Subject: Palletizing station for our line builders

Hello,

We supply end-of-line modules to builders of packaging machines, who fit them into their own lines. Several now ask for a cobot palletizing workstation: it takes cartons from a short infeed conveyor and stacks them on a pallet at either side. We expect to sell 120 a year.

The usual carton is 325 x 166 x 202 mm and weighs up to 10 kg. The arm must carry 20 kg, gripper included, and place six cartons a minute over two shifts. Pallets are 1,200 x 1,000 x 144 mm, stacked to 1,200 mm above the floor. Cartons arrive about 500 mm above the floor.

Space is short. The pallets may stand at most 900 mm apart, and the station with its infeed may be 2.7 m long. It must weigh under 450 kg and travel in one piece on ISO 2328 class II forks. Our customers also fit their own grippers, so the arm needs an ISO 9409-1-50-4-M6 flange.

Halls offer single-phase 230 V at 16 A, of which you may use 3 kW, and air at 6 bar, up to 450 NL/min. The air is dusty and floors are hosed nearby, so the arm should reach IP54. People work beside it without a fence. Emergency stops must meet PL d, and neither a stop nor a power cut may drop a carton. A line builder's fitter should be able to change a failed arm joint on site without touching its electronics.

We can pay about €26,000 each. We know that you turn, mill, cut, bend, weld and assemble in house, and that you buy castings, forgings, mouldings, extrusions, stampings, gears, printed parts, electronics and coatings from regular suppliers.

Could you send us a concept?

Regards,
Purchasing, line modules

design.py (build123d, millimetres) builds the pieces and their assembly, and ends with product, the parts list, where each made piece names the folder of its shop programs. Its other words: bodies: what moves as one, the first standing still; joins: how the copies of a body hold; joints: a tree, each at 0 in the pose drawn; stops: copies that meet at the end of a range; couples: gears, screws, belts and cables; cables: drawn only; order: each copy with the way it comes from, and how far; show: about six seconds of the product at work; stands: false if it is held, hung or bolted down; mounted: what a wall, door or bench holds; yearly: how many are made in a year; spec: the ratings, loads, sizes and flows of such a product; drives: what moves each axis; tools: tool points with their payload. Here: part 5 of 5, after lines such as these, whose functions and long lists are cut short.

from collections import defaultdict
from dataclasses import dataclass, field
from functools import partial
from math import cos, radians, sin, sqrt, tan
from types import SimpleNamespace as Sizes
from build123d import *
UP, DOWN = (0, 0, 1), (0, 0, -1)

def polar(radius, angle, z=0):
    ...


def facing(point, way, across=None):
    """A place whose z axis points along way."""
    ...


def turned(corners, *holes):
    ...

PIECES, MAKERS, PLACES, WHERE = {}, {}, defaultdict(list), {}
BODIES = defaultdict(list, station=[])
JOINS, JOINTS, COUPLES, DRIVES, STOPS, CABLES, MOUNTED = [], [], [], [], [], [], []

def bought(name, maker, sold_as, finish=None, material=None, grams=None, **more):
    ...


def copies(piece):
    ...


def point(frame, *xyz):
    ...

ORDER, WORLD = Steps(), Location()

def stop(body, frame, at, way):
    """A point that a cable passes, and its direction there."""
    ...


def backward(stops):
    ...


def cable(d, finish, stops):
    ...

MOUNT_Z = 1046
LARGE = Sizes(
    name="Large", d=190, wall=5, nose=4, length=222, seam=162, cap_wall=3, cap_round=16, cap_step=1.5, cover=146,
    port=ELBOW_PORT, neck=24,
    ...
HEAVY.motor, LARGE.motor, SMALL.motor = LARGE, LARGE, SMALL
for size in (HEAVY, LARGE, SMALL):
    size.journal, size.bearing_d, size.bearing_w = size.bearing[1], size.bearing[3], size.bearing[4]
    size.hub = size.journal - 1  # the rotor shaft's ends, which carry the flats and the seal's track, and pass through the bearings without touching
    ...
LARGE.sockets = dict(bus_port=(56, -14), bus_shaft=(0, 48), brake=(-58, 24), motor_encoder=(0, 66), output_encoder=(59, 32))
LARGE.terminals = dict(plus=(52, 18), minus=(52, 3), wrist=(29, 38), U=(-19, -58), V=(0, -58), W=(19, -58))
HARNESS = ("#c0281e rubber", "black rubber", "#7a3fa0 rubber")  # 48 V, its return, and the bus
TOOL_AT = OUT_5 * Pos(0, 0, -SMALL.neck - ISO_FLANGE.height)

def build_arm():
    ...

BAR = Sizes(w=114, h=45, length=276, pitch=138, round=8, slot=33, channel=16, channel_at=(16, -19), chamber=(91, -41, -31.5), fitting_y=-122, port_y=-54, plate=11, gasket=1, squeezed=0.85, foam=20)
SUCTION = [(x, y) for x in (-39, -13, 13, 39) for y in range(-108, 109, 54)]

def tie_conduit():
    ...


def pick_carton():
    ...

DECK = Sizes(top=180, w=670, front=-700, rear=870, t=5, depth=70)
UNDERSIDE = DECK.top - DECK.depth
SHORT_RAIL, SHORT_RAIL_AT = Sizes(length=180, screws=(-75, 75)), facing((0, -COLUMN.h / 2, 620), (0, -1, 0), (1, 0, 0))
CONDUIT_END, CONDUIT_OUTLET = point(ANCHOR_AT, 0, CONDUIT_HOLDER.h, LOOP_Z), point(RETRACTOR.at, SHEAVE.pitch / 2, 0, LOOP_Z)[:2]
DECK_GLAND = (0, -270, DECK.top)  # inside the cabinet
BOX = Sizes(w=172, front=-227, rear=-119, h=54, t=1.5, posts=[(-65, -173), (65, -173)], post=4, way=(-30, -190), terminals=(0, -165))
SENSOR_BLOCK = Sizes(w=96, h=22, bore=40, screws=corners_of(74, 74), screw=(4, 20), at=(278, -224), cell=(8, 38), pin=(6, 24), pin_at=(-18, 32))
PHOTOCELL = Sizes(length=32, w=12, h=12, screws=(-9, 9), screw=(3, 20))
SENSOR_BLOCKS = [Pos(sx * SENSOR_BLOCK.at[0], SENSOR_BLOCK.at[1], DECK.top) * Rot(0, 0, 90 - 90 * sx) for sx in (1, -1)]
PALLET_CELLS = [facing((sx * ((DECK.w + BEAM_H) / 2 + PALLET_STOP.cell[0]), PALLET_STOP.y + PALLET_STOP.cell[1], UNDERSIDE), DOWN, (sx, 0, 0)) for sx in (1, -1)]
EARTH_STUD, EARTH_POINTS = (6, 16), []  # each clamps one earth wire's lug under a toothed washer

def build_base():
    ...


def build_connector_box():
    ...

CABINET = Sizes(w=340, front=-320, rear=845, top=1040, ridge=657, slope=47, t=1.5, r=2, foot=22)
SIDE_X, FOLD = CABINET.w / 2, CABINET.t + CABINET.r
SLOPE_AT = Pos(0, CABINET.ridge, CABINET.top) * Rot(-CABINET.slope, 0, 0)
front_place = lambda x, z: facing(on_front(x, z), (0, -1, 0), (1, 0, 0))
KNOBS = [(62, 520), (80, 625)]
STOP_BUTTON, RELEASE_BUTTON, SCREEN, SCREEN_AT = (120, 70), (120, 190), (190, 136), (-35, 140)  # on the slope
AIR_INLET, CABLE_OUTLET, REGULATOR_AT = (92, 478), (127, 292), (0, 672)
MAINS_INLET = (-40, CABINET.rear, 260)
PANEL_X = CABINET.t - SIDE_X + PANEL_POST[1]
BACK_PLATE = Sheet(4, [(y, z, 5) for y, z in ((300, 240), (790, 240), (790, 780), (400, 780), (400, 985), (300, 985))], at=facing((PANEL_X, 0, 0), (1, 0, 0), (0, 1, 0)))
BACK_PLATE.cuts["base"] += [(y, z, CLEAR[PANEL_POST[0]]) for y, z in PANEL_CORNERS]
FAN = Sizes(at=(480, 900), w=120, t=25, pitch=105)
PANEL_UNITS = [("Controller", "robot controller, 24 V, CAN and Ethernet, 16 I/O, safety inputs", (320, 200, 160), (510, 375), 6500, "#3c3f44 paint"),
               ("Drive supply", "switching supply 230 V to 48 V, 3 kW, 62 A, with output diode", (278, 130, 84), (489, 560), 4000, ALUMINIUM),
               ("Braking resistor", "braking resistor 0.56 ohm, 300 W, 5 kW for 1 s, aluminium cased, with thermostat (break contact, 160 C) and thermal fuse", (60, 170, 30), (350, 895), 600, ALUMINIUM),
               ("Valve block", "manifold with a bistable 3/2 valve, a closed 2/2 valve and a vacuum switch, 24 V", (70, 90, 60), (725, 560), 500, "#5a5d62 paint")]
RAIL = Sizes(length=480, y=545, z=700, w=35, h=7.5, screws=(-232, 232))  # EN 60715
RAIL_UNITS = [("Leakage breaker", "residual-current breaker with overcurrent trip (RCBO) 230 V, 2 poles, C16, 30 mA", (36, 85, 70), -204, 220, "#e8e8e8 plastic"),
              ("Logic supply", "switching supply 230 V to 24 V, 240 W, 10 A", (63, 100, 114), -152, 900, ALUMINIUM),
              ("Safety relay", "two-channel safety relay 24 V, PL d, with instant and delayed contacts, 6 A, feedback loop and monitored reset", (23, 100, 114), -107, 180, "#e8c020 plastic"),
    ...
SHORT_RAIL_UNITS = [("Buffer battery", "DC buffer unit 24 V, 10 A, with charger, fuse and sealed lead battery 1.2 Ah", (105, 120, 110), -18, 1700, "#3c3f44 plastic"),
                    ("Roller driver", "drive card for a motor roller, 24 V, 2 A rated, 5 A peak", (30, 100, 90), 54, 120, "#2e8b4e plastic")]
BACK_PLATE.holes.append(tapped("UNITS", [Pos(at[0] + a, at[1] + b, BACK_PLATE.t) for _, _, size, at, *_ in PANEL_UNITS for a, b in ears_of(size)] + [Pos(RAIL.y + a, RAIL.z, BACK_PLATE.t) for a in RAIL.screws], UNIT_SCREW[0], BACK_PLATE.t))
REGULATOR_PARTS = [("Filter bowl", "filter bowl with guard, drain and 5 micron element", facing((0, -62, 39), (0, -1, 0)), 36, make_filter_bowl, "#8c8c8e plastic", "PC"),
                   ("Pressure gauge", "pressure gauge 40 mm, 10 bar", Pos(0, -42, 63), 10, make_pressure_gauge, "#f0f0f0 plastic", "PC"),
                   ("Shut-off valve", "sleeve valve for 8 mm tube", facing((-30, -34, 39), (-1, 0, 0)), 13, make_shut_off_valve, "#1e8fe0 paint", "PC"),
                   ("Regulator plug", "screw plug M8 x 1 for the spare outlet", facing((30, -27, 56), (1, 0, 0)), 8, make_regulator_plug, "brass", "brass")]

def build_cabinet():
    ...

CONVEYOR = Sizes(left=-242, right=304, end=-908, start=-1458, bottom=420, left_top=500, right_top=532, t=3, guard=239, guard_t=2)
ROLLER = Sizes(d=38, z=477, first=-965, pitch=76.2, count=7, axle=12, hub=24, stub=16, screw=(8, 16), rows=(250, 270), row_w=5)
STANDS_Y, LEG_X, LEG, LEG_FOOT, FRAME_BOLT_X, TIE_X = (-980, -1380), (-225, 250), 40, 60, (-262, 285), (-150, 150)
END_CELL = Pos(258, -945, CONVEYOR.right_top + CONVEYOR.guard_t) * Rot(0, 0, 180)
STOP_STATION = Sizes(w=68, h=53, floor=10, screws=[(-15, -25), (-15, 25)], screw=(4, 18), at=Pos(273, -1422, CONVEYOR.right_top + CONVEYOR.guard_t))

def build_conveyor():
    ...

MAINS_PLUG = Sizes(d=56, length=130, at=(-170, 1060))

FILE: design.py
def wire_station():
    at = partial(stop, "station", WORLD)
    face = PANEL_X + BACK_PLATE.t
    east, west, north, south = (1, 0, 0), (-1, 0, 0), (0, 1, 0), (0, -1, 0)
    units = {name: (size, spot) for name, _, size, spot, *_ in PANEL_UNITS}
    rail = [(size, (RAIL.y + y, RAIL.z)) for _, _, size, y, *_ in RAIL_UNITS]
    breaker, logic, safety, fuses, arm_breaker, first, second, limiter, chopper, strip = [(face + 3 + size[2], *spot) for size, spot in rail]
    controller, supply, resistor, valves = [(face + size[2], *spot) for size, spot in units.values()]
    battery, driver = [point(SHORT_RAIL_AT, x, 0, 3 + size[2]) for _, _, size, x, *_ in SHORT_RAIL_UNITS]
    front = lambda unit, dy=0, dz=0: (unit[0], unit[1] + dy, unit[2] + dz)

    def link(d, finish, a, b, out=45):
        """A lead between the fronts of two units."""
        middle = (max(a[0], b[0]) + out, (a[1] + b[1]) / 2, (a[2] + b[2]) / 2)
        cable(d, finish, [at(a, east), at(middle, (0, b[1] - a[1], b[2] - a[2])), at(b, west)])

    def past_column(z, x=128):
        return [at((x, -150, z), north), at((x, 170, z), north)]

    def through_gland(k):
        x, z = CABLE_OUTLET[0] + 4.5 * cos(radians(90 * k + 45)), CABLE_OUTLET[1] + 4.5 * sin(radians(90 * k + 45))
        return [at((x, CABINET.front - 28, z), north), at((x, CABINET.front + 14, z), north), *past_column(z + 12 * k, 122 + 8 * k)]

    def through_deck(k):
        x, y, _ = Vector(DECK_GLAND) + Vector(polar(2.8, 120 * k - 90))
        return [at((x, y, DECK.top - 30), UP), at((x, y, DECK.top + 35), UP), *past_column(380 + 12 * k)]

    def round_column(d, finish, unit, dx, dz, b):
        """A lead from a unit on the short rail to one on the back plate."""
        x, y, z = unit[0] + dx, unit[1], unit[2] + dz
        cable(d, finish, [at((x, y, z), south), at((90, -245, z), east), *past_column(z), at((b[0] + 90, b[1] - 40, (z + 3 * b[2]) / 4), (-0.5, 1, 0)), at(b, west)])

    grey, black, red, blue, yellow, earth = "#b9bbbd rubber", "black rubber", "#c0281e rubber", "#1446b4 rubber", "#e0a020 rubber", "#8fb020 rubber"
    lying = DECK.top + 5
    cable(6, grey, [at((300, -505, lying), (-1, -0.1, 0)), at((130, -490, lying), (-1, 0.5, 0)), at((100, -400, 235), (0.2, 0.6, 1)), *through_gland(2), at((90, 400, 370), (-0.2, 1, 0)), at(front(controller, -80, -10), west)])  # signals to the packing line
    d, length = MAINS_PLUG.d, MAINS_PLUG.length
    plug = bought("Mains plug", partial(turned, [(0, 0), (22, 0, 2), (36, 25), (d - 6, 50), (d - 6, 88), (d, 88), (d, 94), (44, 94), (44, length, 1), (0, length)]), "industrial plug IEC 60309, 230 V 16 A, with earth", "#1560c8 plastic", "PA6 V0", 140)
    x, y, z = MAINS_INLET
    ORDER.put(plug, facing((*MAINS_PLUG.at, d / 2), west), way=UP)
    cable(9, black, [at((*MAINS_PLUG.at, d / 2), east), at((x - 10, y + 140, 60), (0.3, -0.6, 1)), at((x, y + 30, z), south), at((x, y - 14, z), south), at((x + 70, y - 55, 420), UP), at((x + 50, y - 90, 660), (-0.3, -0.3, 1)), at(front(strip, 30, -10), west)])
    cable(5, grey, [at((*point(END_CELL, -PHOTOCELL.length / 2, 0, 7),), east), at((322, -935, 530), (0.2, 0.3, -1)), at((322, -880, 420), (-0.2, 0.7, -1)), at((250, -720, 260), (-0.2, 1, -0.6)), at((215, -560, lying + 12), north), at((150, -410, 245), (-0.3, 0.7, 0.6)), *through_gland(3), at((70, 360, 330), (-0.2, 1, 0)), at(front(controller, -120, -50), west)])
    cable(5, grey, [at((CONVEYOR.left - ROLLER.stub, ROLLER.first, ROLLER.z), west), at((-310, -930, 440), (0, 0.6, -1)), at((TIE_X[0], -740, DECK.top + LEG + 20), (1, 0.6, -0.1)), at((20, -520, lying), (1, 0.8, 0)), at((105, -395, 270), (0.4, 0.6, 0.7)), *through_gland(1)[:2], at((driver[0] + 20, -260, 480), (-0.2, 0, 1)), at(front(driver, 0, -38), north)])
    for k, cell in enumerate(PALLET_CELLS):
        sx = 1 - 2 * k
        way = [at((sx * 240, -520, UNDERSIDE - 12), (-sx, 0.4, 0)), at((sx * 60, -320, UNDERSIDE - 8), (-sx, 1, 0.1))]
        cable(3, grey, [stop("station", cell, (-PHOTOCELL.length / 2, 0, PHOTOCELL.h / 2), west), *way, *through_deck(k + 1), at((90, 330, 400), (-0.2, 1, 0)), at(front(controller, -110 + 10 * k, 10), west)])
    way = [at((273, CONVEYOR.start - 45, 480), DOWN), at((230, -1400, 300), (-0.5, 1, -0.3)), at((TIE_X[1] - 40, -1000, 215), (-0.1, 1, -0.2)), at((60, -720, UNDERSIDE - 12), north), at((0, -350, UNDERSIDE - 12), north)]
    cable(4, yellow, [stop("station", STOP_STATION.at, (0, -STOP_STATION.w / 2, 20), south), *way, *through_deck(0), at((90, 420, 620), (-0.2, 0.4, 1)), at(front(safety, 0, -5), west)])
    for k, block_at in enumerate(SENSOR_BLOCKS):
        tail = [stop("station", block_at, (x, SENSOR_BLOCK.cell[1], SENSOR_BLOCK.h + 6), west) for x in (SENSOR_BLOCK.cell[0] - PHOTOCELL.length / 2, -SENSOR_BLOCK.w / 2)]
        way = [at((205, -300, lying), south), at((190, -400, lying + 8), (-1, -0.4, 0.3))] if k == 0 else [at((-205, -340, lying), south), at((0, -420, lying), east)]
        coil = [at((100, -372, 225), (-0.5, 0, 1)), at((130, -376, 285), (1, 0, 0.3)), at((135, -384, 240), (-0.8, 0, -1)), at((98, -392, 250), (0.2, 0, 1))] if k == 0 else [at((135, -385, 280), (0, 0.7, 0.7))]
        entry = [[body, [p[0] + 3.4 * k - 1.7, p[1], p[2]], w] for body, p, w in through_gland(0)]
        cable(3, black if k == 0 else grey, [*tail, *way, *coil, *entry, at((60, 350, 310), (-0.2, 1, 0)), at(front(controller, -140 + 8 * k, -70), west)])

    link(6, grey, front(strip, 0, 15), front(breaker, 0, 25), 110)
    link(6, grey, front(breaker, -8, -25), front(supply, -120, 30))
    link(4, grey, front(breaker, 8, -25), front(logic, -10, -35), 25)
    link(LARGE.wire[0], red, front(supply, 40, 40), front(arm_breaker, 0, -25))
    link(LARGE.wire[0], red, front(arm_breaker, 0, 25), front(first, -12, -25), 55)
    link(LARGE.wire[0], red, front(first, 0, 25), front(second, -5, 25), 30)
    link(LARGE.wire[0], red, front(second, 12, 25), front(limiter, -8, 35), 30)
    link(LARGE.wire[0], red, front(limiter, 8, 35), front(chopper, -5, 35), 30)
    link(LARGE.wire[0], black, front(chopper, -10, -35), front(supply, 80, 40))
    for dy, finish in ((-8, red), (8, black)):
        link(LARGE.wire[0], finish, front(chopper, 12, 34 + dy), front(resistor, dy, -60 + dy), 70)
    link(3, yellow, front(resistor, 22, -35), front(chopper, 12, 10), 85)  # thermostat and fault contact, two cores each
    link(3, yellow, front(chopper, 0, -10), front(safety, 6, -12), 70)
    link(3, yellow, front(safety, 6, 3), front(first, -14, 10), 30)  # feedback loop
    link(3, yellow, front(first, 0, 10), front(second, -14, 10), 22)
    link(3, yellow, front(second, 0, 10), front(safety, 6, 16), 55)
    link(3, blue, front(fuses, 0, -12), front(first, -14, -12), 30)  # brake line
    link(3, blue, front(first, 0, -12), front(second, -14, -12), 22)
    link(3, blue, front(second, 0, -12), front(fuses, 0, -22), 50)
    round_column(4, blue, battery, -10, 15, front(fuses, 0, 30))
    round_column(4, blue, battery, -30, 45, front(logic, 10, -35))
    round_column(4, blue, battery, -30, -50, front(controller, -70, 70))
    round_column(4, blue, driver, 0, 30, front(safety, 0, -29))
    round_column(3, grey, driver, 0, -20, front(controller, -100, 50))
    link(3, blue, front(logic, 0, 35), front(safety, 0, 35), 20)
    link(3, blue, front(safety, 0, -20), front(first, 12, 0), 20)
    link(3, blue, front(safety, 0, 10), front(second, 12, 0), 32)
    link(3, blue, front(safety, 0, -38), front(controller, -20, 70))
    link(LARGE.wire[2], HARNESS[2], front(fuses, 0, -34), front(controller, -140, 70))  # CAN, to the bus cable's terminals
    link(3, blue, front(valves, -20, -25), front(controller, 120, 70))
    link(3.5, earth, front(strip, 20, 10), front(supply, 125, 40))
    ways = ([at((40, 630, 740), (0.3, -1, 0.2)), at((100, 320, 790), (0.3, -1, 0)), at((140, 75, 780), south)], [at((95, 300, 760), south), at((100, 215, 700), (0, -1, -0.3))], [at((110, 420, 770), south), at((110, 300, 680), (0.2, 0, -1))], [])
    for k, ((stud, body), way) in enumerate(zip(EARTH_POINTS[:1] + EARTH_POINTS[2:] + EARTH_POINTS[1:2], ways)):
        cable(3.5, earth, [at(front(strip, 8 * k - 32, 20), east), *way, stop(body, stud, (0, 0, EARTH_STUD[1]), DOWN)])
    for wire, (finish, source) in enumerate(zip(HARNESS, (front(limiter, 8, -35), front(supply, 60, 40), front(fuses, 0, 15)))):
        x, y = BOX.way[0] + 6 * (wire - 1), BOX.way[1]
        cable(LARGE.wire[wire], finish, [at(source, east), at((70 + 10 * wire, 330, 800), (0.3, -1, 0.4)), *backward(past_column(900 + 10 * wire, 120)), at((x, y, MOUNT_Z - 50), UP), at((x, y, MOUNT_Z + 15), UP), at((x + 10, BOX.terminals[1], MOUNT_Z + 34), north), at((x + 16, BOX.terminals[1] + 10, MOUNT_Z + 18), DOWN)])
    under_slope = lambda x, y, depth: stop("station", SLOPE_AT, (x, y, -depth), DOWN)
    cable(4, yellow, [under_slope(*STOP_BUTTON, 30), at((60, 560, 800), (-0.3, -0.6, -1)), at(front(safety, 0, 22), west)])
    cable(4, blue, [under_slope(*RELEASE_BUTTON, 30), at((90, 620, 770), (-0.2, -1, -0.5)), at(front(fuses, 0, 2), west)])
    cable(5, grey, [under_slope(*SCREEN_AT, 32), at((30, 690, 760), (0.3, -0.1, -1)), at((70, 640, 520), DOWN), at(front(controller, 90, 50), west)])
    for k, knob in enumerate(KNOBS):
        cable(3, blue, [at((*knob, CABINET.top - 30), DOWN), at((95 + 8 * k, 560, 560), DOWN), at(front(controller, 40 + 10 * k, 50), west)])
    for dy, finish in ((-2, red), (2, black)):
        cable(2, finish, [at((CABINET.t - SIDE_X + 12, FAN.at[0] + dy, FAN.at[1] - FAN.w / 2), DOWN), at((-20, 460 + dy, 790), (1, -0.2, -0.3)), at(front(logic, 18 + dy, 40), west)])

    inlet = front_place(*REGULATOR_AT)
    cable(8, "#1e9be0 rubber", [stop("station", inlet, (-82, -34, 39), west), at((-135, -365, 570), (-0.3, 0, -1)), at((-190, -400, 250), (-0.2, -0.2, -1)), at((-280, -470, lying), (-1, -0.4, 0))])
    cable(8, blue, [stop("station", inlet, (44, -36, 39), east), at((64, -362, 600), (-0.25, 0, -1)), at((48, -385, 510), (0.3, -0.2, -1)), at((AIR_INLET[0], CABINET.front - 14, AIR_INLET[1]), north),
                    at((AIR_INLET[0], CABINET.front + 24, AIR_INLET[1]), north), *past_column(500), at((60, 640, 500), (-0.4, 1, 0.2)), at(front(valves, 15, -25), west)])
    for k, finish in enumerate(("#f04a14 rubber", blue)):
        x, y, z = CONDUIT_END[0] + 8.2 * k - 4.1, *CONDUIT_END[1:]
        cable(8, finish, [at(front(valves, 30 * k - 15, 25), east), at((30 + 12 * k, 600, 850), (0, -1, 0.5)), at((x, y + 70, z + 65), south), at((x, y, z), DOWN)])
    cable(4, "#d4d5d8 rubber", [stop("station", inlet * REGULATOR_PARTS[0][2], (0, 0, 92), UP), at((20, -362, 330), (0.1, 0, -1)), at((35, -400, lying), (0, -1, -0.2))])  # the filter's drain


build_base()
build_cabinet()
build_conveyor()
build_arm()
tie_conduit()
build_connector_box()
pick_carton()
wire_station()

def pose(j1, j2, j3, j5, rollers, seconds):
    return {"move": {"J1": j1, "J2": j2, "J3": j3, "J4": j2 + j3, "J5": j5, "roller 1": rollers, "retractor": round(0.9 * abs(j1))}, "seconds": seconds}


if __name__ == "__main__":
    assembly = Compound(children=[
        *copies("Deck"),  # Deck
        *copies("Weld nut M8"),  # Weld nut M8
        *copies("Column pad"),  # Column pad
        *copies("Long beam"),  # Long beam
        *copies("Cross beam"),  # Cross beam
        *copies("Fork tube"),  # Fork tube
        *copies("Foot pad"),  # Foot pad
        *copies("Levelling foot M16"),  # Levelling foot M16
        *copies("Nut M16"),  # Nut M16
        *copies("Floor anchor"),  # Floor anchor
        *copies("Washer M12"),  # Washer M12
        *copies("Nut M12"),  # Nut M12
        *copies("Pallet rail"),  # Pallet rail
        *copies("Pallet bar"),  # Pallet bar
        *copies("Pallet stop foot M16"),  # Pallet stop foot M16
        *copies("Photocell"),  # Photocell
        *copies("Screw M3x20"),  # Screw M3x20
        *copies("Screw M8x16"),  # Screw M8x16
        *copies("Deck gland"),  # Deck gland
        *copies("Lock nut M20"),  # Lock nut M20
        *copies("Column foot"),  # Column foot
        *copies("Column"),  # Column
        *copies("Gusset"),  # Gusset
        *copies("Mounting plate"),  # Mounting plate
        *copies("Earth stud"),  # Earth stud
        *copies("Toothed washer"),  # Toothed washer
        *copies("Nut M6"),  # Nut M6
        *copies("Post M5x70"),  # Post M5x70
        *copies("Conduit anchor"),  # Conduit anchor
        *copies("Screw M5x12"),  # Screw M5x12
        *copies("Short rail"),  # Short rail
        *copies("Buffer battery"),  # Buffer battery
        *copies("Roller driver"),  # Roller driver
        *copies("Button screw M4x6"),  # Button screw M4x6
        *copies("Screw M12x40"),  # Screw M12x40
        *copies("Guide rail"),  # Guide rail
        *copies("Guide carriage"),  # Guide carriage
        *copies("Screw M4x16"),  # Screw M4x16
        *copies("Screw M8x10"),  # Screw M8x10
        *copies("Retractor weight"),  # Retractor weight
        *copies("Screw M4x25"),  # Screw M4x25
        *copies("Sheave pin"),  # Sheave pin
        *copies("Sheave"),  # Sheave
        *copies("Dowel 8x20"),  # Dowel 8x20
        *copies("Sensor block"),  # Sensor block
        *copies("Dowel 6x24"),  # Dowel 6x24
        *copies("Screw M4x20"),  # Screw M4x20
        *copies("Door side"),  # Door side
        *copies("Door stop"),  # Door stop
        *copies("Hinge post"),  # Hinge post
        *copies("Hood"),  # Hood
        *copies("Blind side"),  # Blind side
        *copies("Button screw M8x12"),  # Button screw M8x12
        *copies("Nut M8"),  # Nut M8
        *copies("Button screw M5x8"),  # Button screw M5x8
        *copies("Back plate"),  # Back plate
        *copies("Controller"),  # Controller
        *copies("Drive supply"),  # Drive supply
        *copies("Braking resistor"),  # Braking resistor
        *copies("Valve block"),  # Valve block
        *copies("Rail"),  # Rail
        *copies("Leakage breaker"),  # Leakage breaker
        *copies("Logic supply"),  # Logic supply
        *copies("Safety relay"),  # Safety relay
        *copies("Branch fuses"),  # Branch fuses
        *copies("Arm breaker"),  # Arm breaker
        *copies("Contactor"),  # Contactor
        *copies("Inrush limiter"),  # Inrush limiter
        *copies("Brake chopper"),  # Brake chopper
        *copies("Terminal strip"),  # Terminal strip
        *copies("Post M6x15"),  # Post M6x15
        *copies("Button screw M6x10"),  # Button screw M6x10
        *copies("Fan"),  # Fan
        *copies("Button screw M4x10"),  # Button screw M4x10
        *copies("Pallet button"),  # Pallet button
        *copies("Lock nut M22"),  # Lock nut M22
        *copies("Stop button"),  # Stop button
        *copies("Release button"),  # Release button
        *copies("Conduit fitting"),  # Conduit fitting
        *copies("Lock nut M32"),  # Lock nut M32
        *copies("Cable gland"),  # Cable gland
        *copies("Lock nut M25"),  # Lock nut M25
        *copies("Mains gland"),  # Mains gland
        *copies("Bulkhead fitting"),  # Bulkhead fitting
        *copies("Lock nut M14"),  # Lock nut M14
        *copies("Touchscreen"),  # Touchscreen
        *copies("Regulator"),  # Regulator
        *copies("Filter bowl"),  # Filter bowl
        *copies("Pressure gauge"),  # Pressure gauge
        *copies("Shut-off valve"),  # Shut-off valve
        *copies("Regulator plug"),  # Regulator plug
        *copies("Button screw M5x12"),  # Button screw M5x12
        *copies("Nut M5"),  # Nut M5
        *copies("Rating plate"),  # Rating plate
        *copies("Tapping screw 2.9x6.5"),  # Tapping screw 2.9x6.5
        *copies("Access cover"),  # Access cover
        *copies("Front door"),  # Front door
        *copies("Door handle"),  # Door handle
        *copies("Hinge door leaf"),  # Hinge door leaf
        *copies("Hinge frame leaf"),  # Hinge frame leaf
        *copies("Lock case"),  # Lock case
        *copies("Lock core"),  # Lock core
        *copies("Lock nut M19"),  # Lock nut M19
        *copies("Lock tongue"),  # Lock tongue
        *copies("Countersunk screw M4x12"),  # Countersunk screw M4x12
        *copies("Rear door"),  # Rear door
        *copies("Left frame"),  # Left frame
        *copies("Motor roller axle"),  # Motor roller axle
        *copies("Motor roller shell"),  # Motor roller shell
        *copies("Roller axle"),  # Roller axle
        *copies("Roller shell"),  # Roller shell
        *copies("Button screw M8x16"),  # Button screw M8x16
        *copies("Right frame"),  # Right frame
        *copies("Weld nut M5"),  # Weld nut M5
        *copies("Weld nut M6"),  # Weld nut M6
        *copies("Chain wall"),  # Chain wall
        *copies("Chain"),  # Chain
        *copies("Chain guide"),  # Chain guide
        *copies("Screw M6x16"),  # Screw M6x16
        *copies("Stand top bar"),  # Stand top bar
        *copies("Stand leg"),  # Stand leg
        *copies("Stand low bar"),  # Stand low bar
        *copies("Bolt sleeve"),  # Bolt sleeve
        *copies("Stand plate"),  # Stand plate
        *copies("Leg pad"),  # Leg pad
        *copies("Levelling foot M12"),  # Levelling foot M12
        *copies("Screw M8x55"),  # Screw M8x55
        *copies("Chain guard"),  # Chain guard
        *copies("Nut M3"),  # Nut M3
        *copies("Stop station"),  # Stop station
        *copies("Stop station button"),  # Stop station button
        *copies("Screw M4x18"),  # Screw M4x18
        *copies("Nut M4"),  # Nut M4
        *copies("Button screw M5x10"),  # Button screw M5x10
        *copies("End stop"),  # End stop
        *copies("Button screw M6x12"),  # Button screw M6x12
        *copies("Conveyor beam"),  # Conveyor beam
        *copies("Screw M8x90"),  # Screw M8x90
        *copies("Shoulder housing"),  # Shoulder housing
        *copies("Foot"),  # Foot
        *copies("Screw M10x35"),  # Screw M10x35
        *copies("Harness seal"),  # Harness seal
        *copies("Bearing 6909 inner ring"),  # Bearing 6909 inner ring
        *copies("Bearing 6909 outer ring"),  # Bearing 6909 outer ring
        *copies("Heavy motor carrier"),  # Heavy motor carrier
        *copies("Dowel 6x16"),  # Dowel 6x16
        *copies("Bearing retainer"),  # Bearing retainer
        *copies("Button screw M3x8"),  # Button screw M3x8
        *copies("Large stator"),  # Large stator
        *copies("Large rotor shaft"),  # Large rotor shaft
        *copies("Large rotor magnets"),  # Large rotor magnets
        *copies("Snap ring"),  # Snap ring
        *copies("Lip seal 44x62"),  # Lip seal 44x62
        *copies("Large wave washer"),  # Large wave washer
        *copies("Large end shield"),  # Large end shield
        *copies("Dowel 6x50"),  # Dowel 6x50
        *copies("Large brake"),  # Large brake
        *copies("Large brake hub"),  # Large brake hub
        *copies("Large brake disc"),  # Large brake disc
        *copies("Screw M4x30"),  # Screw M4x30
        *copies("Large motor encoder ring"),  # Large motor encoder ring
        *copies("Set screw M3x8"),  # Set screw M3x8
        *copies("Post M4x32"),  # Post M4x32
        *copies("Large encoder plate"),  # Large encoder plate
        *copies("Large support bush"),  # Large support bush
        *copies("Grommet 10"),  # Grommet 10
        *copies("Large read head"),  # Large read head
        *copies("Screw M2.5x8"),  # Screw M2.5x8
        *copies("Post M4x15"),  # Post M4x15
        *copies("Heavy wave generator"),  # Heavy wave generator
        *copies("Set screw M5x8"),  # Set screw M5x8
        *copies("O-ring 150"),  # O-ring 150
        *copies("Heavy flexspline"),  # Heavy flexspline
        *copies("Heavy circular spline"),  # Heavy circular spline
        *copies("Screw M4x60"),  # Screw M4x60
        *copies("Screw M6x75"),  # Screw M6x75
        *copies("Lip seal 184x193"),  # Lip seal 184x193
        *copies("Heavy output flange"),  # Heavy output flange
        *copies("Diamond pin 6x16"),  # Diamond pin 6x16
        *copies("Heavy output shaft"),  # Heavy output shaft
        *copies("V-ring 32"),  # V-ring 32
        *copies("Large harness socket"),  # Large harness socket
        *copies("Large harness plug"),  # Large harness plug
        *copies("Screw M3x8"),  # Screw M3x8
        *copies("Large output encoder ring"),  # Large output encoder ring
        *copies("Heat bridge"),  # Heat bridge
        *copies("Screw M4x50"),  # Screw M4x50
        *copies("Gap pad"),  # Gap pad
        *copies("Large drive board"),  # Large drive board
        *copies("Harness grip 10"),  # Harness grip 10
        *copies("Tapping screw 2.2x6.5"),  # Tapping screw 2.2x6.5
        *copies("Shoulder harness tie"),  # Shoulder harness tie
        *copies("Heavy cap gasket"),  # Heavy cap gasket
        *copies("Heavy cap"),  # Heavy cap
        *copies("Cap screw M4"),  # Cap screw M4
        *copies("Large cap cover"),  # Large cap cover
        *copies("Cap ring"),  # Cap ring
        *copies("Conduit bracket"),  # Conduit bracket
        *copies("Screw M6x12"),  # Screw M6x12
        *copies("Screw M5x8"),  # Screw M5x8
        *copies("Shoulder clamp"),  # Shoulder clamp
        *copies("Screw M8x30"),  # Screw M8x30
        *copies("Silver seam band 164"),  # Silver seam band 164
        *copies("Upper arm tube"),  # Upper arm tube
        *copies("Strap 110"),  # Strap 110
        *copies("Conduit clip 110"),  # Conduit clip 110
        *copies("Shoulder collar"),  # Shoulder collar
        *copies("Tube screw"),  # Tube screw
        *copies("Upper arm collar"),  # Upper arm collar
        *copies("Black seam band 164"),  # Black seam band 164

        *copies("Elbow housing"),  # Elbow housing
        *copies("Large motor carrier"),  # Large motor carrier
        *copies("Large wave generator"),  # Large wave generator
        *copies("O-ring 132"),  # O-ring 132
        *copies("Large flexspline"),  # Large flexspline
        *copies("Large circular spline"),  # Large circular spline
        *copies("Screw M4x55"),  # Screw M4x55
        *copies("Screw M6x70"),  # Screw M6x70
        *copies("Lip seal 164x172"),  # Lip seal 164x172
        *copies("Large output flange"),  # Large output flange
        *copies("Large output shaft"),  # Large output shaft
        *copies("Elbow harness tie"),  # Elbow harness tie
        *copies("Large cap gasket"),  # Large cap gasket
        *copies("Large cap"),  # Large cap
        *copies("Upper arm clamp"),  # Upper arm clamp
        *copies("Screw M6x25"),  # Screw M6x25
        *copies("Black seam band 132"),  # Black seam band 132
        *copies("Elbow bend"),  # Elbow bend
        *copies("Elbow clamp"),  # Elbow clamp
        *copies("Forearm tube"),  # Forearm tube
        *copies("Strap 90"),  # Strap 90
        *copies("Conduit clip 90"),  # Conduit clip 90
        *copies("Forearm collar"),  # Forearm collar
        *copies("Wrist collar"),  # Wrist collar
        *copies("Dowel 4x12"),  # Dowel 4x12
        *copies("Small harness socket"),  # Small harness socket
        *copies("Small harness plug"),  # Small harness plug
        *copies("Screw M2.5x6"),  # Screw M2.5x6
        *copies("Forearm clamp"),  # Forearm clamp
        *copies("Black seam band 142"),  # Black seam band 142
        *copies("Wrist pitch housing"),  # Wrist pitch housing
        *copies("Bearing 6805 inner ring"),  # Bearing 6805 inner ring
        *copies("Bearing 6805 outer ring"),  # Bearing 6805 outer ring
        *copies("Small motor carrier"),  # Small motor carrier
        *copies("Dowel 3x10"),  # Dowel 3x10
        *copies("Small stator"),  # Small stator
        *copies("Small rotor shaft"),  # Small rotor shaft
        *copies("Small rotor magnets"),  # Small rotor magnets
        *copies("Lip seal 24x32"),  # Lip seal 24x32
        *copies("Small wave washer"),  # Small wave washer
        *copies("Small end shield"),  # Small end shield
        *copies("Dowel 4x35"),  # Dowel 4x35
        *copies("Screw M3x16"),  # Screw M3x16
        *copies("Small brake"),  # Small brake
        *copies("Small brake hub"),  # Small brake hub
        *copies("Small brake disc"),  # Small brake disc
        *copies("Small motor encoder ring"),  # Small motor encoder ring
        *copies("Set screw M3x5"),  # Set screw M3x5
        *copies("Post M3x25"),  # Post M3x25
        *copies("Small encoder plate"),  # Small encoder plate
        *copies("Small support bush"),  # Small support bush
        *copies("Grommet 6"),  # Grommet 6
        *copies("Small read head"),  # Small read head
        *copies("Post M3x12"),  # Post M3x12
        *copies("Small wave generator"),  # Small wave generator
        *copies("O-ring 66"),  # O-ring 66
        *copies("Small flexspline"),  # Small flexspline
        *copies("Small circular spline"),  # Small circular spline
        *copies("Screw M3x30"),  # Screw M3x30
        *copies("Screw M3x40"),  # Screw M3x40
        *copies("Lip seal 80x92"),  # Lip seal 80x92
        *copies("Small output flange"),  # Small output flange
        *copies("Diamond pin 4x10"),  # Diamond pin 4x10
        *copies("Small output shaft"),  # Small output shaft
        *copies("V-ring 18"),  # V-ring 18
        *copies("Screw M3x12"),  # Screw M3x12
        *copies("Small output encoder ring"),  # Small output encoder ring
        *copies("Small drive board"),  # Small drive board
        *copies("Harness grip 6"),  # Harness grip 6
        *copies("Wrist harness tie"),  # Wrist harness tie
        *copies("Small cap gasket"),  # Small cap gasket
        *copies("Small cap"),  # Small cap
        *copies("Cap screw M3"),  # Cap screw M3
        *copies("Small cap cover"),  # Small cap cover
        *copies("Wrist clamp"),  # Wrist clamp
        *copies("Screw M5x20"),  # Screw M5x20
        *copies("Black seam band 100"),  # Black seam band 100
        *copies("Wrist turn housing"),  # Wrist turn housing
        *copies("Tool harness tie"),  # Tool harness tie
        *copies("Hand clamp"),  # Hand clamp
        *copies("Silver seam band 80"),  # Silver seam band 80
        *copies("Bridge plate"),  # Bridge plate
        *copies("Stem"),  # Stem
        *copies("Screw M6x20"),  # Screw M6x20
        *copies("Tool flange"),  # Tool flange
        *copies("Tool socket"),  # Tool socket
        *copies("Push-in fitting"),  # Push-in fitting
        *copies("Port plug"),  # Port plug
        *copies("Silencer"),  # Silencer
        *copies("Check valve"),  # Check valve
        *copies("Slot nut"),  # Slot nut
        *copies("End screw"),  # End screw
        *copies("Vacuum bar"),  # Vacuum bar
        *copies("Ejector"),  # Ejector
        *copies("O-ring 15"),  # O-ring 15
        *copies("O-ring 17"),  # O-ring 17
        *copies("End gasket"),  # End gasket
        *copies("End plate"),  # End plate
        *copies("Rear end plate"),  # Rear end plate
        *copies("Foam pad"),  # Foam pad
        *copies("Blanking plug"),  # Blanking plug
        *copies("Washer M6"),  # Washer M6
        *copies("Conduit tie"),  # Conduit tie
        *copies("Arm connector"),  # Arm connector
        *copies("Post M4x52.5"),  # Post M4x52.5
        *copies("Connector box"),  # Connector box
        *copies("Grommet 14"),  # Grommet 14
        *copies("Box screw"),  # Box screw
        *copies("Service socket"),  # Service socket
        *copies("Carton"),  # Carton
        *copies("Mains plug"),  # Mains plug
    ])

product = {
    "name": "Cobot palletizing workstation",
    "yearly": 120,
    "pieces": PIECES,
    "bodies": BODIES,
    "joins": JOINS,
    "joints": JOINTS,
    "stops": STOPS,
    "couples": COUPLES,
    "drives": DRIVES,
    "tools": [{"on": "Tool flange-1", "at": point(TOOL_AT, 0, 0, 0), "payload_kg": 20}],
    "cables": CABLES,
    "stands": False,
    "mounted": MOUNTED,
    "order": ORDER,
    "show": [pose(0, -14, 0, 0, 0, 0.8), pose(-82, -18, 10, 172, 360, 1.5), pose(-82, 18, 10, 172, 720, 1.2), pose(-82, -18, 10, 172, 720, 1), pose(0, -14, 0, 0, 720, 1.5), pose(0, 0, 0, 0, 720, 0.8)],
    "spec": {"grams": 350000,  # an estimate: an arm of some 70 kg with its gripper, pedestal, cabinet and conveyor
             "volts": 230, "watts": 3000,
             "flows": [{"of": "air", "in": point(WHERE[f"Vacuum bar-{k}"], *SUCTION[0], 2 - BAR.h), "out": point(WHERE[f"Silencer-{k}"], 0, 0, 2), "bore": 1.5} for k in (1, 2)]},
}
